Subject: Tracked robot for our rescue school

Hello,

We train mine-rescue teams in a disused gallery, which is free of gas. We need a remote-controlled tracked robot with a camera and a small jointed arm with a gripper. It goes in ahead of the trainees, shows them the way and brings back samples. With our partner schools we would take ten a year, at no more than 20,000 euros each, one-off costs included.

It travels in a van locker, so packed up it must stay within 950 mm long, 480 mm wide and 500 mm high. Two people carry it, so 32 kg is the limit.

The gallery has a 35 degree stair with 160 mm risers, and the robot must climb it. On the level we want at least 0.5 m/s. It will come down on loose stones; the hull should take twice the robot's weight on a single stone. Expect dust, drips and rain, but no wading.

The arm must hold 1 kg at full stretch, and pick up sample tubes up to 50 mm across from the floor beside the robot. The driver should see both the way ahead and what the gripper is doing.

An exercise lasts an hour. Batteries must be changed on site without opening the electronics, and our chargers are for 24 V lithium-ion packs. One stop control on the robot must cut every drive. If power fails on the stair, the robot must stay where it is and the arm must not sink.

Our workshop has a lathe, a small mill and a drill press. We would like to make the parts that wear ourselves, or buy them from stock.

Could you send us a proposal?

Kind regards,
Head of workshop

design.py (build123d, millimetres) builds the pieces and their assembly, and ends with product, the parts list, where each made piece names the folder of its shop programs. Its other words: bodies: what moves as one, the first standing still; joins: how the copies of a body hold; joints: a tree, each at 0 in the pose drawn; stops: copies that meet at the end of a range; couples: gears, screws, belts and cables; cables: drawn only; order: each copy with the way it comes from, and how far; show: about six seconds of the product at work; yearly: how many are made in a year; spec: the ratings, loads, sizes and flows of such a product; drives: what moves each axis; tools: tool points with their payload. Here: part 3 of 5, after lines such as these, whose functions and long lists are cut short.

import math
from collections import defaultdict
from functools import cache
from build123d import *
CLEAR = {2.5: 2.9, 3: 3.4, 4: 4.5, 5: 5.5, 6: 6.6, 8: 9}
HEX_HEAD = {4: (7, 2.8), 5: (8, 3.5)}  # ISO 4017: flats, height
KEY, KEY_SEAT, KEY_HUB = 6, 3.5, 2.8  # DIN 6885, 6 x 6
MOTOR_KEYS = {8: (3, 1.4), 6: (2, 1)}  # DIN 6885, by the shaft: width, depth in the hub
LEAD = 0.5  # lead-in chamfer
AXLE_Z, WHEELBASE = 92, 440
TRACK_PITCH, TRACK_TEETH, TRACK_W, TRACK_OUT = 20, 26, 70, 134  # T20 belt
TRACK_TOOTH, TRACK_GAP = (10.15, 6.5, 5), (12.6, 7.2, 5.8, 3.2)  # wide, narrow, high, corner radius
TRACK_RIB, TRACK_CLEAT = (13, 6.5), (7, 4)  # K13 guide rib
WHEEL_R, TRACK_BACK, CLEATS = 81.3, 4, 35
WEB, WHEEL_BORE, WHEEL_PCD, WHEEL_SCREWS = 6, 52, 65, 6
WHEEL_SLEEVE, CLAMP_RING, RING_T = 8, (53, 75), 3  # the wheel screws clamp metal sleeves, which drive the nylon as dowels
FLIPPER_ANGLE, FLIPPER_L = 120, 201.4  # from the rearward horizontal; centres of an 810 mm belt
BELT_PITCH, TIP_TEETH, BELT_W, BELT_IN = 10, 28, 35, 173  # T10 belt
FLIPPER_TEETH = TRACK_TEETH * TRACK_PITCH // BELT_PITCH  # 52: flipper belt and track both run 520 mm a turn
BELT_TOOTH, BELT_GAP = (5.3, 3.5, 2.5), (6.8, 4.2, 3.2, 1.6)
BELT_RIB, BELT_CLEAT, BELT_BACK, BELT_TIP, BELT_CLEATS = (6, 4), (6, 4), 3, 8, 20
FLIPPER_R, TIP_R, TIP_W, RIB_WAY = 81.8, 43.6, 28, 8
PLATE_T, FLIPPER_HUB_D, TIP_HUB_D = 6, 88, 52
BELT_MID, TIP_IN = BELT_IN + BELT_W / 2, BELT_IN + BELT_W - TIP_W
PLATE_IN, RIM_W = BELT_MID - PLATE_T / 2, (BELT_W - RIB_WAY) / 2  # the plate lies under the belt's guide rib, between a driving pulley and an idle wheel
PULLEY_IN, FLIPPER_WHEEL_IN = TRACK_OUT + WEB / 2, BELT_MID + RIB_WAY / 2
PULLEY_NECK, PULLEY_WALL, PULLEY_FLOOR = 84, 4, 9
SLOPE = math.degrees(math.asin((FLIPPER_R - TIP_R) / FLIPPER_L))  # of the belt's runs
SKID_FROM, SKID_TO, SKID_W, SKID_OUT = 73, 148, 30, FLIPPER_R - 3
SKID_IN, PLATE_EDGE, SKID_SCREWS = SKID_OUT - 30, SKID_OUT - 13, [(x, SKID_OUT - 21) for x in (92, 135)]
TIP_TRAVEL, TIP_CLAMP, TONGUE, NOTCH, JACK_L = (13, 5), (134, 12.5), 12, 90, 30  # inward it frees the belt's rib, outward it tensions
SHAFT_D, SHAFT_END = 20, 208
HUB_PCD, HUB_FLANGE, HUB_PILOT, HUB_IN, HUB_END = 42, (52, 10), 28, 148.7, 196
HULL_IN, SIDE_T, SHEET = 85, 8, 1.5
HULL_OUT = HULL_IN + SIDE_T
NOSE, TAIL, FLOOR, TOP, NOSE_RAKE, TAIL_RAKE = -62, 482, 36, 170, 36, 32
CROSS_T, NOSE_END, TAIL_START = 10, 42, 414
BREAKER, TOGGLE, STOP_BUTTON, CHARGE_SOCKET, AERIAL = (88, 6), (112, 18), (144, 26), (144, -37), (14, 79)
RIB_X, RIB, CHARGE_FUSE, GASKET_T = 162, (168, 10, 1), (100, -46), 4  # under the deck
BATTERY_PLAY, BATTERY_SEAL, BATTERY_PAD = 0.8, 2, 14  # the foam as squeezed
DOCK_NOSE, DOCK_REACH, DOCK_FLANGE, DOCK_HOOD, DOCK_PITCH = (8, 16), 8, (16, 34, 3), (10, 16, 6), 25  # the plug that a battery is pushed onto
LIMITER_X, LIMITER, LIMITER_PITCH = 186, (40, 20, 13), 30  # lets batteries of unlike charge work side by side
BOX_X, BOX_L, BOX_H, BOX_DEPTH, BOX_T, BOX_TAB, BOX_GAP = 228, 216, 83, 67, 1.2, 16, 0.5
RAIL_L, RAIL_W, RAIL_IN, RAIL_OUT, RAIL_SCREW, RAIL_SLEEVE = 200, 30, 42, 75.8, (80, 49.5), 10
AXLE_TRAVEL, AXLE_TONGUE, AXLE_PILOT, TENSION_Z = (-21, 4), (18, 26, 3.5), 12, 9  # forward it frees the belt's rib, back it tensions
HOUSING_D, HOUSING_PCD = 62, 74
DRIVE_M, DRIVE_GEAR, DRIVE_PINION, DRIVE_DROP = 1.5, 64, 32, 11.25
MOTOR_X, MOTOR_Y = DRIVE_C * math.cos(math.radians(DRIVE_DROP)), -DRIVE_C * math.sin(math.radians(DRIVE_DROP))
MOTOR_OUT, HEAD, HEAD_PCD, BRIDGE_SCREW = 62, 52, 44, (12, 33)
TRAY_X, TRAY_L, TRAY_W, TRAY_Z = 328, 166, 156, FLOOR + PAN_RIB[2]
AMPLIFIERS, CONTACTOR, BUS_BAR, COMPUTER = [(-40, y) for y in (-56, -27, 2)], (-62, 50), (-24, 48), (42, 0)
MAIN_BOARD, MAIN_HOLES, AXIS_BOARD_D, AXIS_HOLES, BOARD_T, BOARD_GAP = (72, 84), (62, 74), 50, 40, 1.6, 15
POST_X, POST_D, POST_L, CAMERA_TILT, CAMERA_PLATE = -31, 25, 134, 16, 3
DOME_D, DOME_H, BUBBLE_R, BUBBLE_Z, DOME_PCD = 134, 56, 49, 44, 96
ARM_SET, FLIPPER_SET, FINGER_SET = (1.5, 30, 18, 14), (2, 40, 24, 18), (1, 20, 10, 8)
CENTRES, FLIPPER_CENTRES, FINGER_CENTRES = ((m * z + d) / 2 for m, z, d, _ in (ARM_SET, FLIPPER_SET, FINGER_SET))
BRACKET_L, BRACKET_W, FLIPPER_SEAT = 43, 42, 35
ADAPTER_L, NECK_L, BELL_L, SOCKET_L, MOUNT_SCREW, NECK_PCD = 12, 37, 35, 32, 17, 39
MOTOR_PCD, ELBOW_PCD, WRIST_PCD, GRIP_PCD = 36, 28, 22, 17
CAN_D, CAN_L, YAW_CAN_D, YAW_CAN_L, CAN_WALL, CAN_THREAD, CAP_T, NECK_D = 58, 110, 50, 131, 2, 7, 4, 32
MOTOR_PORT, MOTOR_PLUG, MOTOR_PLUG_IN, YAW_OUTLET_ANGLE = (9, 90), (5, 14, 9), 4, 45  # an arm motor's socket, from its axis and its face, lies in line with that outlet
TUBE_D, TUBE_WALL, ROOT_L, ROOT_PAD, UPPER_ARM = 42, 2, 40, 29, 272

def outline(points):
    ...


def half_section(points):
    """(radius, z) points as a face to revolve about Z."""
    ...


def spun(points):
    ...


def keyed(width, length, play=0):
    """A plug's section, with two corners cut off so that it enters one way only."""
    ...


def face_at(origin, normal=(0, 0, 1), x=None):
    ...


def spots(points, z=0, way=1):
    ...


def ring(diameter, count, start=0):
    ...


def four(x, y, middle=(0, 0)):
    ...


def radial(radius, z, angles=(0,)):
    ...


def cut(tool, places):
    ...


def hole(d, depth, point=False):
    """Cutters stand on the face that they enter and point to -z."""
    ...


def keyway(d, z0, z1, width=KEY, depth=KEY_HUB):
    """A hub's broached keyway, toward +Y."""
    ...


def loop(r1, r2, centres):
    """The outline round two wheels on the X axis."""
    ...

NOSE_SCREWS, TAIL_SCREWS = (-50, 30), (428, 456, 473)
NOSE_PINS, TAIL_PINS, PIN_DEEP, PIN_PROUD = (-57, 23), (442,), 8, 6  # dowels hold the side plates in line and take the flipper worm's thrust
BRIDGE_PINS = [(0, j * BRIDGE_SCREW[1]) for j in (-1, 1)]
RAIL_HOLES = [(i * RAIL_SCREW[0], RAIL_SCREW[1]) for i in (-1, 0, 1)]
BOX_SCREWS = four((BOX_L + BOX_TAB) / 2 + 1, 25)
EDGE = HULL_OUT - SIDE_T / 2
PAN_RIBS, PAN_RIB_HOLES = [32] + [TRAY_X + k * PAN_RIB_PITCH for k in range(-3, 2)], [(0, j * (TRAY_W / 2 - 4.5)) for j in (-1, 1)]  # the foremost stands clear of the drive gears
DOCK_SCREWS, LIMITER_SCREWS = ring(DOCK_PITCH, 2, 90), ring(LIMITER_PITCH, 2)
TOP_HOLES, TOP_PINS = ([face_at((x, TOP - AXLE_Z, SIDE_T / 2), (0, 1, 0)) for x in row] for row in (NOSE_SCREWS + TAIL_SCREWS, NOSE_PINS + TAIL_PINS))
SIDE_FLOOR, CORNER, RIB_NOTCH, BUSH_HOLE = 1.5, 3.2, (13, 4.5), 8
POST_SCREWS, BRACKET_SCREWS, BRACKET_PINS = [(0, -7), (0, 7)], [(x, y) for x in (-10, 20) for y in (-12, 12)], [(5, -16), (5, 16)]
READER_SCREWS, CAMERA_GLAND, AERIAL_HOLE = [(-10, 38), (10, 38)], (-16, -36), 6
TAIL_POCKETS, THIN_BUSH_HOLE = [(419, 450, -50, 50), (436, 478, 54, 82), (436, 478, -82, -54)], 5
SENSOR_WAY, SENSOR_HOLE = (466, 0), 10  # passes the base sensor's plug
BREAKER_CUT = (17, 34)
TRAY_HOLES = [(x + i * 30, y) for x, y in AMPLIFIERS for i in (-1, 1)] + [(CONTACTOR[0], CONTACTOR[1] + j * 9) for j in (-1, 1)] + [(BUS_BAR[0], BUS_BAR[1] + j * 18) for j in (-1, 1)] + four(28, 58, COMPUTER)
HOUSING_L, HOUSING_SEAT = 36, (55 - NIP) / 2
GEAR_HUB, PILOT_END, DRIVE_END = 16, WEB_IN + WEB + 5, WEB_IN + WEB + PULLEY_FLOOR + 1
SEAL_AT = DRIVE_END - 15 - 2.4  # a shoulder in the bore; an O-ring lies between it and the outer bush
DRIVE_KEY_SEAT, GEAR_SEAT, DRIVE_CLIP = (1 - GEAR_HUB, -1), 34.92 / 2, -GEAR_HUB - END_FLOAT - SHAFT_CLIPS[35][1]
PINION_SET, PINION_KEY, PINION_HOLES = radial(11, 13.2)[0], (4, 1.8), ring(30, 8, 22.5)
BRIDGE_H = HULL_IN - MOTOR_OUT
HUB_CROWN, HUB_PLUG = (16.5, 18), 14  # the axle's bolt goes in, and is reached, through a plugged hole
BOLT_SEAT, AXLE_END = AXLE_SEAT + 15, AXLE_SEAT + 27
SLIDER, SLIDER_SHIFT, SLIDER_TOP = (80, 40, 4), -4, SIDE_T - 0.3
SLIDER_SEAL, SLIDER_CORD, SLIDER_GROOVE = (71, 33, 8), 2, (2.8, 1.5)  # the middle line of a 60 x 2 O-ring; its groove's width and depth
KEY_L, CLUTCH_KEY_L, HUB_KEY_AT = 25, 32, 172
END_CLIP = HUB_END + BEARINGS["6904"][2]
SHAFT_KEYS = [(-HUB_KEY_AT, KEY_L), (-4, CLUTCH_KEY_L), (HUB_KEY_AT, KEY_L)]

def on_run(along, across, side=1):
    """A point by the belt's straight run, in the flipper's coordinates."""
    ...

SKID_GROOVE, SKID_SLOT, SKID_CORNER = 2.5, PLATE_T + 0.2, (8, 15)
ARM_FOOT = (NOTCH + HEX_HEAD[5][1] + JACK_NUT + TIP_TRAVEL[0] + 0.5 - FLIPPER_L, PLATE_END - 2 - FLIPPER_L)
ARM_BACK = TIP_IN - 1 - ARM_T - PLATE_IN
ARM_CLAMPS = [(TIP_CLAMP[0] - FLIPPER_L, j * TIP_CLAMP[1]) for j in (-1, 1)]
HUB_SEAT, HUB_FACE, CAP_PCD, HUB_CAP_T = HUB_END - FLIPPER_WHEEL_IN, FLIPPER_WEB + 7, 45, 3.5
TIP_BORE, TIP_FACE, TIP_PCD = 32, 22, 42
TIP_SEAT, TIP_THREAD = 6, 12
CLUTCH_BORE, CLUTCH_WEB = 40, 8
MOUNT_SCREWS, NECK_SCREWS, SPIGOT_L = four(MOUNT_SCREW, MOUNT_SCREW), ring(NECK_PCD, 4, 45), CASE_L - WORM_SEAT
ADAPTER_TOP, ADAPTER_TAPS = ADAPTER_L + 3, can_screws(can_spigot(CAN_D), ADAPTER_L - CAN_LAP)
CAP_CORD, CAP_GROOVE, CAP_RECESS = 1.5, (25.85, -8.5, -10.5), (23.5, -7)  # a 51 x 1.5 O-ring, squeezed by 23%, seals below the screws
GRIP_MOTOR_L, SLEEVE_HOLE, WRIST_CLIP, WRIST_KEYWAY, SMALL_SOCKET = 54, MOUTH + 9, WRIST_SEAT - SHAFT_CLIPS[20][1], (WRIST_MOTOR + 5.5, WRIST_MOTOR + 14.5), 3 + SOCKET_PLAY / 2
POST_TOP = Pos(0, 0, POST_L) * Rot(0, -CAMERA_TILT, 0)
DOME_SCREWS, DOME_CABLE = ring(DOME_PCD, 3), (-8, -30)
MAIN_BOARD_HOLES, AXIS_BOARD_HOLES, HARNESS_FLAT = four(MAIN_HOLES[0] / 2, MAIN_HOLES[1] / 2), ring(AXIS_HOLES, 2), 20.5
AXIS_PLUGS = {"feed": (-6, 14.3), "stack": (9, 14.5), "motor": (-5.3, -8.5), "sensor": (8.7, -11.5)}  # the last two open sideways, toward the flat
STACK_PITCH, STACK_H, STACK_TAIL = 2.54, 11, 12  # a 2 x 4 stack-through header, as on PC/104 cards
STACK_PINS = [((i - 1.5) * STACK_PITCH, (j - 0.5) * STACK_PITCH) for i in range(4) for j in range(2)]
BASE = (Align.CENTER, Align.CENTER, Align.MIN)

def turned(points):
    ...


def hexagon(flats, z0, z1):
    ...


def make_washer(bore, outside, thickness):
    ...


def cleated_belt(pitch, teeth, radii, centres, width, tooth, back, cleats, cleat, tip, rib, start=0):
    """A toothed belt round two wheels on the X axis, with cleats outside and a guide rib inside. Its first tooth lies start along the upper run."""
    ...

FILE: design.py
@cache
def make_track_belt():
    return cleated_belt(TRACK_PITCH, (TRACK_TEETH,) * 2, (WHEEL_R,) * 2, WHEELBASE, TRACK_W, TRACK_TOOTH, TRACK_BACK, CLEATS, TRACK_CLEAT, AXLE_Z - WHEEL_R, TRACK_RIB)


@cache
def make_flipper_belt():
    start = -FLIPPER_TEETH * BELT_PITCH * (90 + SLOPE) / 360 % BELT_PITCH
    return cleated_belt(BELT_PITCH, (FLIPPER_TEETH, TIP_TEETH), (FLIPPER_R, TIP_R), FLIPPER_L, BELT_W, BELT_TOOTH, BELT_BACK, BELT_CLEATS, BELT_CLEAT, BELT_TIP, BELT_RIB, start)


# diameter, length, gearhead, boss, bolt circle, thread, screws, shaft, shaft length, key length
ARM_MOTOR = (42, 98, 38, 25, MOTOR_PCD, 4, 4, 8, 18, 12)
FLIPPER_DRIVE = (42, 155, 52, 25, MOTOR_PCD, 4, 4, 8, 18, 12)
ELBOW_DRIVE = (36, 104, 33, 22, ELBOW_PCD, 3, 4, 8, 18, 12)
WRIST_DRIVE = (28, 80, 36, 16, WRIST_PCD, 3, 4, 6, 16, 8)
GRIP_DRIVE = (22, GRIP_MOTOR_L, 24, 12, GRIP_PCD, 2.5, 2, 6, 12, 8)


def motor_holes(motor):
    return ring(motor[4], motor[6], 180 / motor[6])


@cache
def make_gear_motor(motor):
    """Planetary gearhead, motor and encoder, behind z = 0."""
    d, length, gearhead, boss, _, thread, _, shaft, _, _ = motor
    r, tail = d / 2, 0.12 * length
    with BuildPart() as body:
        revolve(half_section([(shaft / 2 + 0.05, 2), (boss / 2, 2, 0.3), (boss / 2, 0), (r, 0, 0.4), (r, -gearhead, 0.4), (r - 0.6, -gearhead), (r - 0.6, tail - length, 1), (r - 2, tail - length), (r - 2, -length, 1), (0, -length),
                              (0, -8), (shaft / 2 + 0.05, -8)]), Axis.Z)
        cut(hole(thread, 2 * thread), spots(motor_holes(motor)))
    return body.part


MOTOR_SOCKET = radial(MOTOR_PORT[0], -MOTOR_PORT[1], [-YAW_OUTLET_ANGLE])[0]


@cache
def make_motor_plug():
    """The mouth of its socket lies on z = 0."""
    with BuildPart() as plug:
        extrude(Pos(0, 0, -MOTOR_PLUG_IN) * keyed(*MOTOR_PLUG[:2]), amount=MOTOR_PLUG[2])
    return plug.part


@cache
def make_arm_motor():
    """The socket for motor and encoder opens sideways, from a flat on the encoder's cover."""
    with BuildPart() as body:
        add(make_gear_motor(ARM_MOTOR))
        with Locations(MOTOR_SOCKET * Pos(4, 0)):
            Box(20, ARM_MOTOR[0], 20, align=(Align.MAX, Align.CENTER, Align.MIN), mode=Mode.SUBTRACT)
        extrude(MOTOR_SOCKET * keyed(*MOTOR_PLUG[:2], -0.02), amount=-MOTOR_PLUG_IN, mode=Mode.SUBTRACT)
    return body.part


@cache
def make_motor_shaft(motor):
    d, length, key = motor[7:]
    width, depth = MOTOR_KEYS[d]
    with BuildPart() as shaft:
        revolve(half_section([(0, -7.9), (d / 2 - 0.005, -7.9), (d / 2 - 0.005, length, 0.3), (0, length)]), Axis.Z)
        with BuildSketch(Plane.YZ):
            with Locations((0, length - 1.5 - key / 2)):
                SlotOverall(key, width - 0.02, rotation=90)
        extrude(amount=d / 2 + depth - 0.2)  # its key
    return shaft.part


TRACK_MOTOR_L, TRACK_SHAFT_L = 165, 22


@cache
def make_track_motor():
    """A right-angle planetary head with the motor, brake and encoder along +X."""
    with BuildPart() as motor:
        with BuildSketch():
            RectangleRounded(HEAD, HEAD, 5)
        extrude(amount=-HEAD)
        Cylinder(12.98, 3, align=BASE)
        along = [(0, 20), (24, 20), (24, 62, 1), (20, 62), (20, TRACK_MOTOR_L - 36), (22, TRACK_MOTOR_L - 36), (22, TRACK_MOTOR_L - 12, 1), (17, TRACK_MOTOR_L - 12), (17, TRACK_MOTOR_L, 1), (0, TRACK_MOTOR_L)]
        add(Pos(0, 0, -HEAD / 2) * Rot(0, 90, 0) * spun(along))
        cut(hole(12.1, 18), spots([(0, 0)], 3))
        cut(hole(4, 9), spots(ring(HEAD_PCD - 4, 4, 45)))
    return motor.part


@cache
def make_track_motor_shaft():
    with BuildPart() as shaft:
        revolve(half_section([(0, -14.9), (5.995, -14.9), (5.995, TRACK_SHAFT_L, LEAD), (0, TRACK_SHAFT_L)]), Axis.Z)
        with Locations((0, 5.5, 7)):
            Box(3.98, 4, 13, align=BASE)  # its key
    return shaft.part


@cache
def make_clutch_hub():
    with BuildPart() as hub:
        revolve(half_section([(10, -12, 0.3), (30, -12, 1), (30, -CLUTCH_WEB / 2), (CLUTCH_BORE / 2, -CLUTCH_WEB / 2), (CLUTCH_BORE / 2, 20, 0.5), (10, 20, 0.3)]), Axis.Z)
        add(keyway(SHAFT_D, -12, 20), mode=Mode.SUBTRACT)
        cut(hole(5, 21), radial(30, -8))
    return hub.part


@cache
def make_clutch_nut():
    """Friction lining, disc spring and adjusting nut."""
    with BuildPart() as nut:
        revolve(half_section([(CLUTCH_BORE / 2, CLUTCH_WEB / 2), (30, CLUTCH_WEB / 2), (30, 9), (23, 12), (CLUTCH_BORE / 2, 12)]), Axis.Z)
        add(hexagon(50, 12, 19) - Solid.make_cylinder(CLUTCH_BORE / 2, 30))
    return nut.part


@cache
def make_encoder_ring():
    with BuildPart() as rim:
        revolve(half_section([(10, 0, 0.3), (25.5, 0), (25.5, 10), (16, 10), (16, 18, 0.5), (10, 18, 0.3)]), Axis.Z)
        cut(hole(4, 7), radial(16, 14))
    return rim.part


def block(length, width, height, thread=0, points=(), radius=2):
    with BuildPart() as piece:
        with BuildSketch():
            RectangleRounded(length, width, radius)
        extrude(amount=height)
        if thread:
            cut(hole(thread, 7), spots(points, 0, -1))
    return piece.part


READER_H, READER_DROP = 12, 40


@cache
def make_encoder_reader():
    with BuildPart() as reader:
        add(block(30, 12, READER_H))
        cut(hole(CLEAR[3], READER_H), spots([(-10, 0), (10, 0)], READER_H))
    return reader.part


@cache
def make_reader_standoff():
    with BuildPart() as standoff:
        add(hexagon(5.5, 0, READER_DROP))
        Cylinder(1.5, 6, align=(Align.CENTER, Align.CENTER, Align.MAX))
        cut(hole(3, 8), spots([(0, 0)], READER_DROP))
    return standoff.part


@cache
def make_deck_standoff():
    with BuildPart() as standoff:
        add(hexagon(7, 0, 10))
        Cylinder(2, 8, align=(Align.CENTER, Align.CENTER, Align.MAX))
        cut(hole(4, 7.5), spots([(0, 0)], 10))
    return standoff.part


BATTERY = [size - 2 * (BOX_T + BATTERY_PLAY) for size in (BOX_L, BOX_H)]


DOCK_PINS, DOCK_PIN, DOCK_TIP = ring(7.2, 2, 90), (3.5, 6), SIDE_T + BATTERY_SEAL + DOCK_REACH


@cache
def make_battery():
    """Its keyed socket lies in the middle of its inner face."""
    with BuildPart() as pack:
        add(block(*BATTERY, BOX_DEPTH - BOX_T - BATTERY_PAD - BATTERY_SEAL, radius=6))
        extrude(keyed(*DOCK_NOSE, 0.2), amount=DOCK_REACH + 1, mode=Mode.SUBTRACT)
        chamfer(pack.faces().sort_by(Axis.Z)[0].inner_wires()[0].edges(), 1)
        cut(hole(*DOCK_PIN), spots(DOCK_PINS, DOCK_REACH + 1, -1))
    return pack.part


@cache
def make_battery_plug():
    """Its flange lies on the side plate's inner face, z = 0; its nose reaches through the plate into the battery."""
    with BuildPart() as plug:
        extrude(keyed(*DOCK_NOSE), amount=DOCK_TIP)
        chamfer(plug.faces().sort_by(Axis.Z)[-1].edges(), LEAD)
        for size in (DOCK_FLANGE, DOCK_HOOD):
            add(Pos(0, 0, -size[2]) * block(*size))
        cut(hole(CLEAR[3], DOCK_FLANGE[2]), spots(DOCK_SCREWS))
        cut(hole(DOCK_PIN[0], DOCK_TIP + DOCK_HOOD[2]), spots(DOCK_PINS, DOCK_TIP))
    return plug.part


@cache
def make_battery_limiter():
    with BuildPart() as limiter:
        add(block(*LIMITER))
        cut(hole(CLEAR[3], LIMITER[2]), spots(LIMITER_SCREWS, LIMITER[2]))
    return limiter.part


@cache
def make_battery_pad():
    return block(160, 30, BATTERY_PAD)


@cache
def make_battery_gasket():
    """Cushions the battery and keeps its plug dry; the pad presses the battery onto it."""
    with BuildPart() as gasket:
        with BuildSketch():
            RectangleRounded(*BATTERY, 6)
            RectangleRounded(BATTERY[0] - 8, BATTERY[1] - 8, 4, mode=Mode.SUBTRACT)
        extrude(amount=BATTERY_SEAL)
    return gasket.part


@cache
def make_deck_gasket():
    """A flat frame on the hull's rim, twice as wide as it is high."""
    length = TAIL_START - NOSE_END
    with BuildPart() as gasket:
        with BuildSketch():
            Rectangle(length + 2 * SIDE_T, 2 * HULL_OUT)
            Rectangle(length, 2 * HULL_IN, mode=Mode.SUBTRACT)
        extrude(amount=GASKET_T)
        chamfer(gasket.faces().sort_by(Axis.Z)[-1].outer_wire().edges(), 0.5)
    return gasket.part


@cache
def make_slider_seal():
    with BuildPart() as seal:
        with BuildSketch(mode=Mode.PRIVATE) as line:
            RectangleRounded(*SLIDER_SEAL)
        path = line.sketch.wire()
        with BuildSketch(Plane(path @ 0, z_dir=path % 0)):
            Circle(SLIDER_CORD / 2)
        sweep(path=path)
    return seal.part


@cache
def make_cap_seal():
    with BuildPart() as seal:
        Torus(CAP_GROOVE[0] + CAP_CORD / 2, CAP_CORD / 2)
    return seal.part


@cache
def make_shaft_seal():
    """An O-ring between flipper shaft and drive shaft, drawn squeezed."""
    r = SHAFT_D / 2 + 0.01
    return turned([(r, 0, -0.7), (11.5, 0, -0.7), (11.5, 2, -0.7), (r, 2, -0.7)])


FUSE_HOLDER = (24, 12, 10)


@cache
def make_charge_fuse():
    return block(*FUSE_HOLDER)


TIES = (110, 180)  # along the upper arm


@cache
def make_cable_tie():
    """Round the upper arm's tube, two cables at +X and one at -X."""
    r = TUBE_D / 2
    with BuildPart() as tie:
        with BuildSketch():
            for off, mode in ((1, Mode.ADD), (0, Mode.SUBTRACT)):
                add([loop(r + off, 2.9 + off, r + 0.3), Rot(0, 0, 180) * loop(r + off, 1 + off, r + 0.9)], mode=mode)
        extrude(amount=1.25, both=True)
        with Locations((0, r + 0.5, 0)):
            Box(4.5, 3.5, 4.5, align=(Align.CENTER, Align.MIN, Align.CENTER))
    return tie.part


AMPLIFIER_H, COMPUTER_H = 48, 40
AMPLIFIER_HOLES, CONTACTOR_HOLES, BUS_BAR_HOLES, COMPUTER_HOLES = [(-30, 0), (30, 0)], [(0, -9), (0, 9)], [(0, -18), (0, 18)], four(28, 58)
BOARD_PLACES = [(0, -25), (0, 47)]  # main board and yaw board, on the computer's lid
LID_HOLES = [(x + BOARD_PLACES[0][0], y + BOARD_PLACES[0][1]) for x, y in MAIN_BOARD_HOLES] + [(x + BOARD_PLACES[1][0], y + BOARD_PLACES[1][1]) for x, y in AXIS_BOARD_HOLES]


@cache
def make_amplifier():
    with BuildPart() as amplifier:
        add(block(76, 24, AMPLIFIER_H - 8, 3, AMPLIFIER_HOLES))
        with Locations((0, 5, AMPLIFIER_H - 8)):
            Box(60, 9, 8, align=BASE)  # plug-in terminals
    return amplifier.part


@cache
def make_computer():
    with BuildPart() as computer:
        add(block(72, 136, COMPUTER_H, 3, COMPUTER_HOLES, 3))
        cut(hole(3, 7), spots(LID_HOLES, COMPUTER_H))
    return computer.part


@cache
def make_contactor():
    return block(30, 30, 38, 3, CONTACTOR_HOLES)


@cache
def make_bus_bar():
    return block(22, 48, 24, 3, BUS_BAR_HOLES)


@cache
def make_stacking_header():
    """Stands on its board; its tails pass through that board into the header below."""
    with BuildPart() as header:
        Box(4 * STACK_PITCH, 2 * STACK_PITCH, STACK_H, align=BASE)
        with Locations(*[(x, y, STACK_H) for x, y in STACK_PINS]):
            Box(0.7, 0.7, 7.5, align=(Align.CENTER, Align.CENTER, Align.MAX), mode=Mode.SUBTRACT)
        with Locations(*STACK_PINS):
            Box(0.64, 0.64, STACK_TAIL, align=(Align.CENTER, Align.CENTER, Align.MAX))
    return header.part


SOCKET_FOOT, SOCKET_FACE, PLUG_IN, PLUG_L, PLUG_BEND, PLUG_TAIL = 11, 9, 7, 40, 24, 20  # M12 connectors, IEC 61076-2, from the panel's face
POLES = {"feed": 4, "base": 8, "elbow": 8, "shoulder": 12, "hand": 17}  # no plug fits its neighbour's socket


@cache
def make_socket():
    floor = SOCKET_FACE - PLUG_IN - 0.5
    with BuildPart() as socket:
        revolve(half_section([(0, -SOCKET_FOOT), (6, -SOCKET_FOOT, LEAD), (6, 0), (7.2, 0), (7.2, SOCKET_FACE, 0.3), (6, SOCKET_FACE), (6, floor), (4.1, floor), (4.1, SOCKET_FACE, 0.3), (0, SOCKET_FACE)]), Axis.Z)
        add(hexagon(15, 0, 3) - Solid.make_cylinder(7, 3))
    return socket.part


def plug_body(top):
    """A half section: the threaded ring with its grip, and the housing behind it."""
    z = SOCKET_FACE
    return [(0, z), (4.2, z), (4.2, z - PLUG_IN), (6, z - PLUG_IN, LEAD), (6, z + 1), (7.5, z + 1, LEAD), (7.5, z + 8, LEAD), (5.5, z + 8), (5.5, top, -2), (0, top)]


@cache
def make_straight_plug():
    return turned(plug_body(PLUG_L))


@cache
def make_angled_plug():
    """Its cables leave along +X."""
    with BuildPart() as plug:
        revolve(half_section(plug_body(PLUG_BEND + 7)), Axis.Z)
        with Locations(face_at((0, 0, PLUG_BEND), (1, 0, 0))):
            Cylinder(4.8, PLUG_TAIL, align=BASE)
    return plug.part


MOTOR_LEAD, ELBOW_LEAD, COAX, THIN_LEAD, SENSOR_LEAD, FLAT_LEAD = 5, 3.6, 2.8, 2.4, 1.6, 1.4
GROMMETS = {34: THIN_LEAD, 38: ELBOW_LEAD}  # by its bore, the cable that each grips
BUSHES = {(BUSH_HOLE, CAN_WALL): MOTOR_LEAD, (BUSH_HOLE, CAMERA_PLATE): MOTOR_LEAD, (BUSH_HOLE, CROSS_T): MOTOR_LEAD, (AERIAL_HOLE, CROSS_T): COAX, (SENSOR_HOLE, CROSS_T): SENSOR_LEAD, (THIN_BUSH_HOLE, 3.5): THIN_LEAD}  # by hole and wall


@cache
def make_grommet(bore):
    """Closes a tube's end round a cable."""
    r, way = bore / 2, GROMMETS[bore] / 2
    return turned([(way, -2), (r + 2, -2, -1), (r + 2, 0), (r, 0), (r, 5, 1), (r - 2.5, 5), (r - 2.5, 0), (way, 0)])


@cache
def make_cable_bush(d, wall):
    """Snaps into a hole whose mouth lies at z = 0, and grips its cable. One that has no cable is a plug."""
    bore, r, lip = BUSHES.get((d, wall), 0) / 2, d / 2, -wall - 0.5
    return turned([(bore, lip - 1.2), (r - 0.2, lip - 1.2), (r + 0.5, lip), (r, lip), (r, 0), (r + 1.5, 0), (r + 1.5, 1.5, -0.8), (bore, 1.5)])


BEZEL, LAMP_BEZEL, PANEL_SEAL, BEZEL_LIFT = (BREAKER_CUT[0] + 5, BREAKER_CUT[1] + 6), 7.6, 1, 0.8  # a bezel squeezes its flat seal by a fifth


@cache
def make_breaker_seal():
    with BuildPart() as seal:
        add(block(*BEZEL, PANEL_SEAL))
        Box(BREAKER_CUT[0] - 0.2, BREAKER_CUT[1] - 0.2, PANEL_SEAL, align=BASE, mode=Mode.SUBTRACT)
    return seal.part


@cache
def make_lamp_seal():
    return make_washer(5, LAMP_BEZEL, PANEL_SEAL)


@cache
def make_breaker():
    with BuildPart() as breaker:
        add(Pos(0, 0, BEZEL_LIFT) * block(*BEZEL, 3 - BEZEL_LIFT))
        extrude(Plane.YZ * outline([(-14, 3), (14, 3), (14, 10, -1), (0, 6.5), (-14, 6, -1)]), amount=7, both=True)
        with Locations((0, 0, BEZEL_LIFT)):
            Box(BREAKER_CUT[0] - 0.2, BREAKER_CUT[1] - 0.2, 22 + BEZEL_LIFT, align=(Align.CENTER, Align.CENTER, Align.MAX))
        with Locations((0, 0, -SHEET - 0.05)):
            Box(6, BREAKER_CUT[1] + 1, 3, align=(Align.CENTER, Align.CENTER, Align.MAX))  # snap lugs
    return breaker.part


@cache
def make_toggle():
    """Its bush goes up through the deck, whose top is z = 0."""
    with BuildPart() as toggle:
        revolve(half_section([(0, -SHEET), (3, -SHEET), (3, 6), (1.4, 6), (1.9, 17, -1), (0, 17)]), Axis.Z)
        with Locations((0, 0, -SHEET)):
            Box(12, 13, 14, align=(Align.CENTER, Align.CENTER, Align.MAX))
    return toggle.part


@cache
def make_stop_button():
    return turned([(0, -24), (8, -24), (8, 0), (9.5, 0), (9.5, 2), (7, 2), (7, 3), (10, 3), (10, 7, -2.5), (0, 7)])


@cache
def make_charge_socket():
    return turned([(0, -16), (8, -16), (8, 0), (10.5, 0), (10.5, 5, -1.5), (6.5, 5), (6.5, 3), (0, 3)])


@cache
def make_lamp():
    return turned([(0, -12), (2.5, -12), (2.5, -SHEET - 2.5), (2.95, -SHEET - 0.05), (2.5, -SHEET - 0.05), (2.5, BEZEL_LIFT), (LAMP_BEZEL / 2, BEZEL_LIFT), (LAMP_BEZEL / 2, 1.6), (2.2, 1.6), (2.2, 4, -2), (0, 4)])


AERIAL_HINGE, AERIAL_L = 8, 395

@cache
def make_aerial_foot():
    with BuildPart() as foot:
        revolve(half_section([(0, -9), (3, -9), (3, 0), (5, 0), (5, AERIAL_HINGE + 4, 1), (0, AERIAL_HINGE + 4)]), Axis.Z)
        with Locations((0, 0, 4)):
            Box(12, 3.1, 10, align=BASE, mode=Mode.SUBTRACT)
        with Locations((0, 0, AERIAL_HINGE)):
            Cylinder(1.2, 8, rotation=(90, 0, 0))
    return foot.part


@cache
def make_aerial_whip():
    """Its hinge lies on the Y axis."""
    with BuildPart() as whip:
        revolve(half_section([(0, 7), (3, 7, 0.5), (3, 150), (2.4, 150), (2.4, 280), (1.8, 280), (1.8, AERIAL_L - 6), (2.8, AERIAL_L - 6), (2.8, AERIAL_L, -2), (0, AERIAL_L)]), Axis.Z)
        extrude(Plane.XZ * outline([(-2.5, -3, -2.4), (2.5, -3, -2.4), (2.5, 8), (-2.5, 8)]), amount=1.5, both=True)
        Cylinder(1.23, 4, rotation=(90, 0, 0), mode=Mode.SUBTRACT)
    return whip.part


DOME_FLOOR, SEAM = 6, 13


@cache
def make_dome_housing():
    r = DOME_D / 2
    with BuildPart() as housing:
        revolve(half_section([(0, 3.5), (15, 3.5), (15, 0), (r - 1, 0, -3), (r, SEAM - 0.6), (r - 0.8, SEAM), (r, SEAM + 0.6), (r - 3, DOME_H - 9, -25), (BUBBLE_R + 6, DOME_H, -4), (BUBBLE_R - 1.45, DOME_H), (BUBBLE_R - 0.8, DOME_H - 3), (BUBBLE_R + 5, DOME_H - 3),
                              (r - 6, DOME_H - 12), (r - 3.5, DOME_FLOOR), (6, DOME_FLOOR), (6, 16), (9, 16), (9, 18), (0, 18)]), Axis.Z)
        cut(hole(4, DOME_FLOOR), spots(DOME_SCREWS, DOME_FLOOR))
        cut(hole(10, DOME_FLOOR), spots([DOME_CABLE], DOME_FLOOR))
    return housing.part


@cache
def make_dome_bubble():
    with BuildPart() as bubble:
        with Locations((0, 0, BUBBLE_Z)):
            Sphere(BUBBLE_R)
            Sphere(BUBBLE_R - 2, mode=Mode.SUBTRACT)
        split(bisect_by=Plane.XY.offset(DOME_H - 5))
        revolve(half_section([(BUBBLE_R - 2, DOME_H - 5), (BUBBLE_R + 3, DOME_H - 5), (BUBBLE_R + 3, DOME_H - 3), (BUBBLE_R - 2, DOME_H - 3)]), Axis.Z)
    return bubble.part


LENS_Z = 58


@cache
def make_pan_yoke():
    with BuildPart() as yoke:
        revolve(half_section([(6.05, DOME_FLOOR + 0.1), (22, DOME_FLOOR + 0.1), (22, 14), (31, 14), (31, 15.9), (6.05, 15.9)]), Axis.Z)
        for y in (-23, 20):
            extrude(Plane.XZ.offset(-y) * outline([(-14, 15), (14, 15), (7, LENS_Z + 7, -5), (-7, LENS_Z + 7, -5)]), amount=3, dir=(0, 1, 0))
        with Locations((0, 0, LENS_Z)):
            Cylinder(3.03, 60, rotation=(90, 0, 0), mode=Mode.SUBTRACT)
    return yoke.part


@cache
def make_camera_block():
    """Zoom lens, sensor and lamp ring; it looks along -X and tilts about the Y axis."""
    with BuildPart() as camera:
        Box(32, 39.8, 28)
        add(Rot(0, -90, 0) * spun([(0, 15), (13.5, 15), (13.5, 20), (9, 20), (9, 27, 1), (7, 27), (7, 26), (0, 26)]))
        Cylinder(3, 47, rotation=(90, 0, 0))
    return camera.part


@cache
def make_magnet():
    return turned([(0, 0), (3.98, 0), (3.98, 3), (0, 3)])


@cache
def make_angle_sensor():
    return turned([(0, 0), (11, 0), (11, 3.5), (0, 3.5)])


# ---- Where each copy stands, what carries it, and the order of assembly

AT, BODY, PIECES, JOINS = defaultdict(list), {}, {}, []
JOINTS, COUPLES, DRIVES = [], [], []
X, Y, Z = Vector(1, 0, 0), Vector(0, 1, 0), Vector(0, 0, 1)
SCREW_NAMES = {"ISO4762": "Cap screw", "ISO7380": "Button screw", "ISO10642": "Countersunk screw", "ISO4026": "Set screw", "ISO4017": "Hexagon screw"}
BLACKENED = ("ISO4762", "ISO4026", "ISO4017", "ISO10642 M3x10", "ISO10642 M4x12", "ISO10642 M6x16", "ISO7380 M3x20", "ISO7380 M5x16")  # the others are stainless


def xyz(v):
    return [round(c, 4) for c in v]


def point(place, x=0, y=0, z=0):
    return (place * Pos(x, y, z)).position


def way(place, x=0, y=0, z=1):
    return point(place, x, y, z) - place.position


def put(piece, body, places):
    """Adds copies of a piece to a body and gives their names."""
    names = []
    for place in places:
        AT[piece].append(place)
        names.append(f"{piece}-{len(AT[piece])}")
        BODY[names[-1]] = body
    return names


def one(piece, body, place):
    return put(piece, body, [place])[0]


def place_of(name):
    piece, _, number = name.rpartition("-")
    return AT[piece][int(number) - 1]


def step(names, direction, travel=60, **more):
    return [{"put": [names] if isinstance(names, str) else list(names), "from": xyz(direction), "travel": travel, **more}]


def first(*names):
    return [{"put": list(names)}]


def along(names, *moves):
    return [{"put": [names] if isinstance(names, str) else list(names), "path": [xyz(m) for m in moves]}]


def group(name, steps):
    return [{"group": name, "steps": steps}]


def driven(names, travel=40):
    """Screws and pins go in along their own axes."""
    by_way = defaultdict(list)
    for name in names:
        by_way[tuple(round(c, 3) for c in way(place_of(name)))].append(name)
    return [s for same in by_way.values() for s in step(same, way(place_of(same[0])), travel)]


def screws(size, body, on, places, lift=0):
    """Copies of a screw at these places of a piece; gives the steps that drive them."""
    piece = SCREW_NAMES[size.split()[0]] + " " + size.split()[1]
    PIECES[piece] = {"bought": size, "finish": "blackened steel" if size.startswith(BLACKENED) else "stainless steel"}
    return driven(put(piece, body, [on * at * Pos(0, 0, lift) for at in places]), float(size.split("x")[-1]) + 8)


def join(a, b, how="press"):
    JOINS.append([a, b, how])


def dowels(size, into, on, places, depth):
    """Copies of a dowel, pressed that deep into a copy at these places of a piece; gives the steps."""
    PIECES[f"Dowel {size}"] = {"bought": f"ISO2338 {size}"}
    pins = put(f"Dowel {size}", BODY[into], [on * at * Pos(0, 0, -depth) for at in places])
    for pin in pins:
        join(pin, into)
    return driven(pins, depth + 5)


def bearing(size, place, shaft, housing, slides=False):
    inner, outer = one(f"Inner ring {size}", BODY[shaft], place), one(f"Outer ring {size}", BODY[housing], place)
    join(inner, shaft)
    if not slides:
        join(outer, housing)
    return [inner, outer]


def locked(piece, body, place, into):
    name = one(piece, body, place)
    join(name, into, "glue")
    return name


def bedded(copies, on):
    for copy in copies:
        join(copy, on, "glue")


def cable_bush(copy, place, wall, d=BUSH_HOLE):
    bush = one(f"Cable bush {d}x{wall}", BODY[copy], place)
    join(bush, copy, "snap")
    return driven([bush], wall + 5)


def hinge(name, on, moves, place, span=None, axis=None, **more):
    JOINTS.append({"name": name, "type": "hinge", "on": on, "moves": moves, "at": xyz(place.position), "axis": xyz(axis or way(place)), **({"range": span} if span else {}), **more})


def couple(follows, drive, between, **how):
    COUPLES.append({"follows": follows, "drive": drive, "between": between, **how})


def drive(joint, by, rated, peak, speed, **more):
    DRIVES.append({"joint": joint, "by": by, "rated": rated, "peak": peak, "speed": speed, **more})


def key_at(shaft_place, d, z):
    return shaft_place * face_at((0, d / 2 - KEY_SEAT, z), (0, 1, 0), (0, 0, 1))


FLIP = Rot(180, 0, 0)


def side(s, x=0, out=0, turn=0, z=0):
    """On side s (-1 left, 1 right): Z points outward, X is turned up from the rearward horizontal."""
    return face_at((x, s * out, AXLE_Z + z), (0, s, 0), (math.cos(math.radians(turn)), 0, math.sin(math.radians(turn))))


def gear_motor(name, motor, size, mount, fixed, driven_copy, shaft_at, seat_z):
    """A gear motor whose face lies at mount, screwed from the front, with its key turned to shaft_at; gives its body, its shaft and the screws' steps."""
    body, shaft = one(name, fixed, mount), one(name + " shaft", BODY[driven_copy], shaft_at)
    return body, shaft, screws(size, fixed, mount, spots(motor_holes(motor), seat_z))


def worm_in(name, case, fixed, worm_piece, axis, length, seat_end, aside=()):
    """A bare worm enters its case from the plug's end, aside of its wheel's teeth. Two angular-contact bearings, face to face, then centre it from either end."""
    shaft = one(worm_piece, name + " worm", axis)
    front, back = (bearing("7902", axis * Pos(0, 0, z), shaft, case, slides=True) for z in (seat_end - 7, -seat_end))
    plug = locked("Worm plug", fixed, axis * Pos(0, 0, -length), case)
    out = -way(axis)
    hinge(name + " worm", fixed, name + " worm", axis)
    return shaft, along(shaft, *aside, out * 150) + step(front, -out, 100) + step(back, out, 25) + step(plug, out, 15)


def facing(axis, z):
    """A motor's place on a worm's axis."""
    return axis * Pos(0, 0, z) * FLIP


def adapted_motor(group_name, name, motor, fixed, worm_copy, line, length):
    """A 42 mm gear motor on its adapter, which is piloted in a case of that half length on the worm's line and screwed to it."""
    face, adapter_at = length + ADAPTER_L, line * Pos(0, 0, length)
    body, shaft, fixing = gear_motor(name, motor, "ISO4762 M4x14", facing(line, face) * Rot(0, 0, 45), fixed, worm_copy, facing(place_of(worm_copy), face), ADAPTER_L - 4.5)
    steps = group(group_name, first(body, shaft) + step(one("Motor adapter", fixed, adapter_at), -way(line), 40) + fixing) + step("@" + group_name, way(line), 40)
    return [body, shaft], steps + screws("ISO4762 M3x20", fixed, adapter_at, spots(MOUNT_SCREWS, ADAPTER_TOP))


def wheel_clamp(sleeve, size, body, face, length):
    """Sleeves of that length, pushed through the nylon from its face as far as the flange, then the clamp ring and its screws."""
    circle = ring(WHEEL_PCD, WHEEL_SCREWS)
    sleeves = put(sleeve, body, [face * at for at in spots(circle, -length)])
    return driven(sleeves, 60) + driven([one("Clamp ring", body, face)], 60) + screws(size, body, face, spots(circle, RING_T))


# The flipper shaft with its slip clutch, worm wheel and angle encoder
AXLE = side(1, turn=0)
SHAFT_AT = side(1, turn=FLIPPER_ANGLE + 90)
flipper_shaft = one("Flipper shaft", "flippers", SHAFT_AT)
KEY_WAY = way(SHAFT_AT, 0, 1, 0)
clutch_key = one("Key 6x6x32", "flippers", key_at(SHAFT_AT, SHAFT_D, SHAFT_KEYS[1][0]))
CLUTCH_AT = SHAFT_AT * Rot(0, 180, 0)
clutch_hub, clutch_nut = one("Clutch hub", "flippers", CLUTCH_AT), one("Clutch nut", "flippers", CLUTCH_AT)
flipper_wheel = one("Flipper worm wheel", "flippers", AXLE)
ENCODER_AT = AXLE * Pos(0, 0, READER_SCREWS[0][1] - 5)
encoder_ring = one("Encoder ring", "flippers", ENCODER_AT)
ORDER = first(flipper_shaft) + step(clutch_key, KEY_WAY, 15) + step(clutch_hub, Y, 230) + screws("ISO4026 M5x10", "flippers", CLUTCH_AT, radial(SHAFT_D / 2 + 10, -8))
ORDER += step(flipper_wheel, -Y, 230) + step(clutch_nut, -Y, 230) + step(encoder_ring, Y, 200) + screws("ISO4026 M4x6", "flippers", ENCODER_AT, radial(16, 14))
hinge("flippers", "hull", "flippers", AXLE)

# Each side: plate, front and rear wheels, motor, battery, belt, and then its flipper
FLIPPER_STEPS, TENSION_STEPS, TRACKS, CONTACTS = [], [], {}, {}
for s, hand in ((-1, "left"), (1, "right")):
    out, track, rear, pinion_body = Y * s, f"{hand} track", f"{hand} rear wheel", f"{hand} pinion"
    plate = one(f"{hand.title()} side plate", "hull", face_at((0, s * EDGE + SIDE_T / 2, AXLE_Z), (0, -1, 0), (1, 0, 0)))
    wall = side(s, 0, HULL_IN)
    housing = one("Bearing housing", "hull", wall)
    shaft = one("Drive shaft", track, wall)
    inboard, outboard = (bearing("6907", wall * Pos(0, 0, z), shaft, housing) for z in (0, HOUSING_L - 10))
    steps = first(plate) + group(f"{hand} housing", first(housing) + step(outboard, out, 15)) + step(f"@{hand} housing", out, 20)
    steps += screws("ISO4762 M4x12", "hull", wall, spots(ring(HOUSING_PCD, 6), SIDE_T + 5))
    steps += dowels("4x14", plate, place_of(plate), TOP_PINS, PIN_DEEP)
    # A battery is changed from outside: its box comes off by four screws, and it pulls straight off its plug.
    dock_at, limiter_at = side(s, BOX_X, HULL_IN, 90 + 90 * s), side(s, LIMITER_X, HULL_IN, z=RAIL_SCREW[1]) * FLIP
    dock, CONTACTS[s] = one("Battery plug", "hull", dock_at), put("Battery contact", "hull", [dock_at * at for at in spots(DOCK_PINS, -DOCK_HOOD[2])])
    bedded([dock], plate)
    steps += step([dock, *CONTACTS[s]], -out, 30) + screws("ISO4762 M3x10", "hull", dock_at, spots(DOCK_SCREWS, -DOCK_FLANGE[2], -1))
    steps += step(one("Battery limiter", "hull", limiter_at), -out, 15) + screws("ISO4762 M3x20", "hull", limiter_at, spots(LIMITER_SCREWS, LIMITER[2]))
    for turn in (0, 180):
        rail_at = side(s, BOX_X, HULL_OUT, turn)
        steps += step(one("Belt rail", "hull", rail_at), out) + step(put("Rail sleeve", "hull", [rail_at * at for at in spots(RAIL_HOLES)]), out, 35)
        steps += step(put("Large washer M5", "hull", [rail_at * at for at in spots(RAIL_HOLES, RAIL_W)]), out, 10) + screws("ISO4762 M5x40", "hull", rail_at, spots(RAIL_HOLES, RAIL_W + 1))
    box_at = side(s, BOX_X, HULL_OUT)
    box, battery, pad = one("Side box", "hull", box_at), one("Battery", "hull", dock_at * Pos(0, 0, SIDE_T + BATTERY_SEAL)), one("Battery pad", "hull", box_at * Pos(0, 0, BOX_DEPTH - BOX_T - BATTERY_PAD))
    gasket = one("Battery gasket", "hull", box_at)
    join(pad, box, "glue")
    join(gasket, plate, "glue")
    steps += step(gasket, out, 10) + group(f"{hand} box", first(box) + step(pad, -out, 80) + step(battery, -out, 80)) + step(f"@{hand} box", out, 80) + screws("ISO7380 M4x8", "hull", box_at, spots(BOX_SCREWS, BOX_T))

    middle = side(s, 0, TRACK_OUT)
    wheel, pulley = one("Main wheel", track, middle), one("Flipper pulley", track, side(s, 0, PULLEY_IN))
    inner_bush, outer_bush = one("Shaft bush", track, wall * Pos(0, 0, -GEAR_HUB - 4.5)), one("Shaft bush", track, wall * Pos(0, 0, DRIVE_END) * FLIP)
    shaft_seal = one("Shaft seal", track, wall * Pos(0, 0, SEAL_AT + 0.2))
    join(inner_bush, shaft)
    join(outer_bush, shaft)
    steps += group(f"{hand} front wheel", first(shaft) + step(inner_bush, -out, 25) + step(shaft_seal, out, 30) + step(outer_bush, out, 25) + step(wheel, out) + step(pulley, out)
                   + wheel_clamp("Front wheel sleeve", "ISO7380 M5x25", track, place_of(pulley) * Pos(0, 0, PULLEY_FLOOR), WEB + PULLEY_FLOOR)) + step(f"@{hand} front wheel", out, 90)
    # The shaft is pressed in against a sleeve that backs the outboard bearing's inner ring through the empty seat. The inboard bearing follows, pressed by both rings, with the anvil on the shaft's outer end.
    steps += step(inboard, -out, 35)
    wheel_gear = one("Drive gear", track, wall * Pos(0, 0, -GEAR_HUB))
    steps += step(one("Key 6x6x14", track, key_at(wall, 35, -GEAR_HUB / 2)), way(wall, 0, 1, 0), 15) + step(wheel_gear, -out, 30) + step(one("Shaft circlip 35", track, wall * Pos(0, 0, DRIVE_CLIP)), -out, 15)

    mount = side(s, MOTOR_X, MOTOR_OUT, z=MOTOR_Y)
    bridge, motor, motor_shaft = one("Motor bridge", "hull", mount), one("Track motor", "hull", mount), one("Track motor shaft", pinion_body, mount)
    pinion = one("Drive pinion", pinion_body, mount * Pos(0, 0, 6.3))
    steps += dowels("4x14", plate, mount, spots(BRIDGE_PINS, BRIDGE_H, -1), PIN_DEEP)
    steps += group(f"{hand} motor", first(motor, motor_shaft) + step(bridge, out, 30) + screws("ISO10642 M4x12", "hull", mount, spots(ring(HEAD_PCD - 4, 4, 45), 5)) + step(pinion, out, 25)
                   + screws("ISO4026 M3x4", pinion_body, place_of(pinion), [PINION_SET], -1.005)) + step(f"@{hand} motor", -out, 60)
    steps += screws("ISO4762 M4x30", "hull", mount, spots(four(*BRIDGE_SCREW), 0, -1))

    idler, stub = side(s, WHEELBASE, TRACK_OUT), side(s, WHEELBASE, HULL_OUT)
    axle, hub, rear_wheel = one("Rear axle", "hull", stub), one("Rear hub", rear, idler), one("Main wheel", rear, idler)
    pair = [bearing("6004", idler * Pos(0, 0, z), axle, hub) for z in (-12, 0)]
    steps += group(f"{hand} rear hub", first(hub) + step(rear_wheel, -out) + wheel_clamp("Rear wheel sleeve", "ISO7380 M5x16", rear, idler * Pos(0, 0, -WEB / 2) * FLIP, WEB))
    steps += group(f"{hand} rear wheel", first(axle) + step(one("Bore circlip 42", rear, idler * Pos(0, 0, -13.75)), out) + step(pair[0], out) + step(pair[1], out)
                   + step(one("Shaft circlip 20", "hull", idler * Pos(0, 0, 12)), out, 15) + step(f"@{hand} rear hub", out, 80)) + step(f"@{hand} rear wheel", out, 50)
    slider_at = side(s, WHEELBASE, HULL_IN)
    steps += group(f"{hand} slider", first(one("Axle slider", "hull", slider_at)) + step(one("Slider seal", "hull", slider_at * Pos(SLIDER_SHIFT, 0, SLIDER_CORD / 2 - SLIDER_GROOVE[1])), out, 15))
    steps += step(f"@{hand} slider", -out, 25) + screws("ISO4762 M8x55", "hull", stub, spots([(0, 0)], BOLT_SEAT))
    belt = one("Track belt", "hull", middle)
    ORDER += group(f"{hand} side", steps + [{"put": [belt], "in_place": "wound"}]) + step(f"@{hand} side", out, 220)
    # The tension screw draws the axle back; then the axle's bolt is tightened through the hub, and the hub is plugged.
    hub_plug = one("Hub plug", rear, idler * Pos(0, 0, HUB_CROWN[1]))
    join(hub_plug, hub, "snap")
    TENSION_STEPS += screws("ISO4017 M4x60", "hull", Pos(TAIL + SHEET, s * EDGE, AXLE_Z + TENSION_Z), [face_at((0, 0, 0), (1, 0, 0))]) + driven([hub_plug], 10)
    for name, place in ((track, middle), (rear, idler), (pinion_body, mount)):
        hinge(name, "hull", name, place, axis=-Y)
    couple(rear, track, [rear_wheel, wheel], belt=belt)
    couple(pinion_body, track, [pinion, wheel_gear], ratio=-DRIVE_GEAR / DRIVE_PINION)
    drive(track, [motor, motor_shaft], 12, 24, 450, brake=True)
    TRACKS[hand] = wheel

    big, tip = f"{hand} flipper wheel", f"{hand} tip wheel"
    root, end = side(s, 0, PLATE_IN, FLIPPER_ANGLE), side(s, 0, TIP_IN, FLIPPER_ANGLE) * Pos(FLIPPER_L, 0)
    flipper_hub, flipper_plate, tip_arm = one("Flipper hub", "flippers", root), one("Flipper plate", "flippers", root), one("Tip arm", "flippers", root * Pos(FLIPPER_L, 0))
    steps = first(flipper_hub) + step(flipper_plate, out, 30) + screws("ISO10642 M5x16", "flippers", root, spots(ring(HUB_PCD, 4, 45), PLATE_T))
    skid_middle = PLATE_T - SKID_SLOT / 2
    for run in (Location(), FLIP):
        skid_at = root * Pos(0, 0, skid_middle) * run * Rot(0, 0, -SLOPE) * Pos((SKID_FROM + SKID_TO) / 2, 0)
        steps += step(one("Belt skid", "flippers", skid_at), way(skid_at, 0, 1, 0), 30)
    steps += screws("ISO4762 M5x20", "flippers", root, spots([on_run(*p, k) for p in SKID_SCREWS for k in (-1, 1)], skid_middle + SKID_W / 2))
    tip_axle, tip_hub, tip_wheel = one("Tip axle", "flippers", end), one("Tip hub", tip, end), one("Tip wheel", tip, end)
    pair = [bearing("6000", end * Pos(0, 0, TIP_SEAT + z), tip_axle, tip_hub) for z in (0, 8)]
    jack_at = lambda x: face_at((x, 0, PLATE_T / 2), (-1, 0, 0))
    jack = driven([one("Thin nut M5", "flippers", place_of(tip_arm) * jack_at(ARM_FOOT[0]))], 10) + screws("ISO4017 M5x30", "flippers", root, [jack_at(NOTCH + HEX_HEAD[5][1])])
    steps += group(f"{hand} tip hub", first(tip_hub) + step(tip_wheel, -out) + screws("ISO7380 M3x20", tip, end, spots(ring(TIP_PCD, 3), 6, -1)))
    steps += group(f"{hand} tip", first(tip_axle) + step(one("Bore circlip 26", tip, end * Pos(0, 0, TIP_SEAT - 1.2)), out) + step(pair[0], out) + step(pair[1], out)
                   + step(one("Shaft circlip 10", "flippers", end * Pos(0, 0, TIP_SEAT + 16)), out, 15) + step(f"@{hand} tip hub", out) + step(tip_arm, -out, 30)
                   + screws("ISO10642 M6x16", "flippers", place_of(tip_arm), spots([(0, 0)], ARM_BACK, -1)) + jack) + step(f"@{hand} tip", -out, 50)
    steps += step(put("Washer M5", "flippers", [place_of(tip_arm) * at for at in spots(ARM_CLAMPS, PLATE_T)]), out, 10) + screws("ISO4762 M5x20", "flippers", place_of(tip_arm), spots(ARM_CLAMPS, PLATE_T + 1))
    hub_key = one("Key 6x6x25", "flippers", key_at(SHAFT_AT, SHAFT_D, s * HUB_KEY_AT))
    FLIPPER_STEPS += along(hub_key, KEY_WAY * 5, out * 80) + group(f"{hand} flipper", steps) + step(f"@{hand} flipper", out, 80)
    level = side(s, 0, FLIPPER_WHEEL_IN)
    wheel_hub, big_wheel, hub_cap = one("Flipper wheel hub", big, level), one("Flipper wheel", big, level), one("Hub cap", big, level * Pos(0, 0, HUB_FACE))
    FLIPPER_STEPS += group(f"{hand} flipper wheel", first(wheel_hub) + step(bearing("6904", level * Pos(0, 0, HUB_SEAT), flipper_shaft, wheel_hub), out, 30) + step(big_wheel, -out)
                           + screws("ISO10642 M4x12", big, level, spots(ring(WHEEL_PCD, WHEEL_SCREWS), 0, -1))) + step(f"@{hand} flipper wheel", out, 50)
    FLIPPER_STEPS += step(one("Shaft circlip 20", "flippers", side(s, 0, END_CLIP)), out, 15) + step(hub_cap, out, 15) + screws("ISO10642 M3x10", big, place_of(hub_cap), spots(ring(CAP_PCD, 3, 30), HUB_CAP_T))
    flipper_belt = one("Flipper belt", "flippers", side(s, 0, BELT_MID, FLIPPER_ANGLE))
    FLIPPER_STEPS += [{"put": [flipper_belt], "in_place": "wound"}]
    for name, place in ((tip, end), (big, level)):
        hinge(name, "flippers", name, place, axis=-Y)
    couple(tip, track, [tip_wheel, pulley], belt=flipper_belt)
    couple(big, tip, [big_wheel, tip_wheel], belt=flipper_belt)

# Tail plate
TOP_AT = Pos(0, 0, TOP)
tail = one("Tail plate", "hull", TOP_AT)
ORDER += step(tail, Z, 30) + cable_bush(tail, TOP_AT * Pos(*SENSOR_WAY, CROSS_T), CROSS_T, SENSOR_HOLE) + screws("ISO4762 M4x20", "hull", TOP_AT, spots([(x, y) for x in TAIL_SCREWS for y in (-EDGE, EDGE)], CROSS_T))

# Nose plate with the dome camera above it and the flipper drive under it
nose = one("Nose plate", "hull", TOP_AT)
POST_AT = Pos(POST_X, 0, TOP + CROSS_T)
DOME_AT = POST_AT * POST_TOP * Pos(0, 0, CAMERA_PLATE)
dome, bubble = one("Dome housing", "hull", DOME_AT), one("Dome bubble", "hull", DOME_AT)
yoke, camera = one("Pan yoke", "camera pan", DOME_AT), one("Camera block", "camera tilt", DOME_AT * Pos(0, 0, LENS_Z))
hinge("camera pan", "hull", "camera pan", DOME_AT, [-180, 180])
hinge("camera tilt", "camera pan", "camera tilt", place_of(camera), [0, 90], way(DOME_AT, 0, 1, 0))
drive("camera pan", [dome, yoke], 0.1, 0.2, 60)
drive("camera tilt", [yoke, camera], 0.1, 0.2, 60)
UP = way(DOME_AT)
steps = first(nose) + cable_bush(nose, TOP_AT * Pos(*CAMERA_GLAND, CROSS_T), CROSS_T) + cable_bush(nose, TOP_AT * Pos(*AERIAL, CROSS_T), CROSS_T, AERIAL_HOLE)
steps += step(one("Camera post", "hull", POST_AT), Z, 20) + screws("ISO10642 M5x20", "hull", TOP_AT, spots([(POST_X + x, y) for x, y in POST_SCREWS], 0, -1))
camera_plate = one("Camera plate", "hull", POST_AT * POST_TOP)
steps += step(camera_plate, UP, 20) + cable_bush(camera_plate, POST_AT * POST_TOP * spots([DOME_CABLE], 0, -1)[0], CAMERA_PLATE) + screws("ISO7380 M5x12", "hull", DOME_AT, spots(POST_SCREWS))
steps += step([dome, bubble, yoke, camera], UP, 30) + screws("ISO7380 M4x8", "hull", POST_AT * POST_TOP, spots(DOME_SCREWS, 0, -1))
BRACKET_AT = face_at((0, 0, AXLE_Z + FLIPPER_CENTRES), (0, -1, 0), (1, 0, 0))
bracket = one("Worm bracket", "hull", BRACKET_AT)
FLIPPER_AXIS = face_at(BRACKET_AT.position, (1, 0, 0), (0, 0, -1))
flipper_worm, worm_steps = worm_in("flipper", bracket, "hull", "Flipper worm", FLIPPER_AXIS, BRACKET_L, FLIPPER_SEAT)
flipper_motor, motor_steps = adapted_motor("flipper motor", "Flipper motor", FLIPPER_DRIVE, "hull", flipper_worm, FLIPPER_AXIS, BRACKET_L)
steps += group("flipper drive", first(bracket) + dowels("4x14", bracket, TOP_AT, spots(BRACKET_PINS), PIN_DEEP) + worm_steps + motor_steps)
steps += step("@flipper drive", -Z, 30) + screws("ISO4762 M5x14", "hull", TOP_AT, spots(BRACKET_SCREWS, CROSS_T - 5.2))
READER_AT = Pos(0, READER_SCREWS[0][1], TOP - READER_DROP - READER_H)
steps += step(put("Reader standoff", "hull", spots(READER_SCREWS, TOP, -1)), -Z, 15) + step(one("Encoder reader", "hull", READER_AT), -Z, 15) + screws("ISO7380 M3x16", "hull", READER_AT, spots([(-10, 0), (10, 0)], 0, -1))
ORDER += group("nose", steps) + step("@nose", Z, 100) + screws("ISO4762 M4x20", "hull", TOP_AT, spots([(x, y) for x in NOSE_SCREWS for y in (-EDGE, EDGE)], CROSS_T))
couple("flipper worm", "flippers", [flipper_worm, flipper_wheel], ratio=-FLIPPER_SET[1])
drive("flippers", flipper_motor, 45, 70, 30, brake=True)


def axis_board(body, place, direction):
    """An axis board with its header, which plugs into its neighbour's as it goes on."""
    board, header = one("Axis board", body, place), one("Stacking header", body, place * Pos(*AXIS_PLUGS["stack"], BOARD_T))
    join(header, board, "solder")
    return group(board.lower(), first(board) + step(header, Z, 20)) + step("@" + board.lower(), direction, 100)


def board_on(piece, body, place, holes):
    """A board on standoffs that are screwed in at place."""
    steps, level = step(put("Board standoff", body, [place * at for at in spots(holes)]), Z, 15), place * Pos(0, 0, BOARD_GAP)
    return steps + (axis_board(body, level, Z) if piece == "Axis board" else step(one(piece, body, level), Z, 100))


def connectors(kind, body, ports):
    """A socket or plug at each port, with the poles that its line needs."""
    return [one(f"{kind} {POLES[line]} pole", body, place) for line, place in ports.items()]


# Belly pan with the electronics
pan = one("Belly pan", "hull", Location())
TRAY_AT = Pos(TRAY_X, 0, TRAY_Z)
ON_TRAY = TRAY_AT * Pos(0, 0, SHEET)
units = put("Amplifier", "hull", [ON_TRAY * Pos(*p) for p in AMPLIFIERS]) + [one(piece, "hull", ON_TRAY * Pos(*p)) for piece, p in (("Contactor", CONTACTOR), ("Bus bar", BUS_BAR), ("Computer", COMPUTER))]
steps = first(one("Electronics tray", "hull", TRAY_AT)) + step(units, Z, 20) + screws("ISO7380 M3x8", "hull", TRAY_AT, spots(TRAY_HOLES, 0, -1))
LID = ON_TRAY * Pos(*COMPUTER, COMPUTER_H)
for piece, spot, holes in zip(("Main board", "Axis board"), BOARD_PLACES, (MAIN_BOARD_HOLES, AXIS_BOARD_HOLES)):
    steps += board_on(piece, "hull", LID * Pos(*spot), holes) + screws("ISO7380 M3x8", "hull", LID * Pos(*spot), spots(holes, BOARD_GAP + BOARD_T))
pan_ribs = put("Pan rib", "hull", [Pos(x, 0, FLOOR) for x in PAN_RIBS])
for rib in pan_ribs:
    join(rib, pan, "glue")
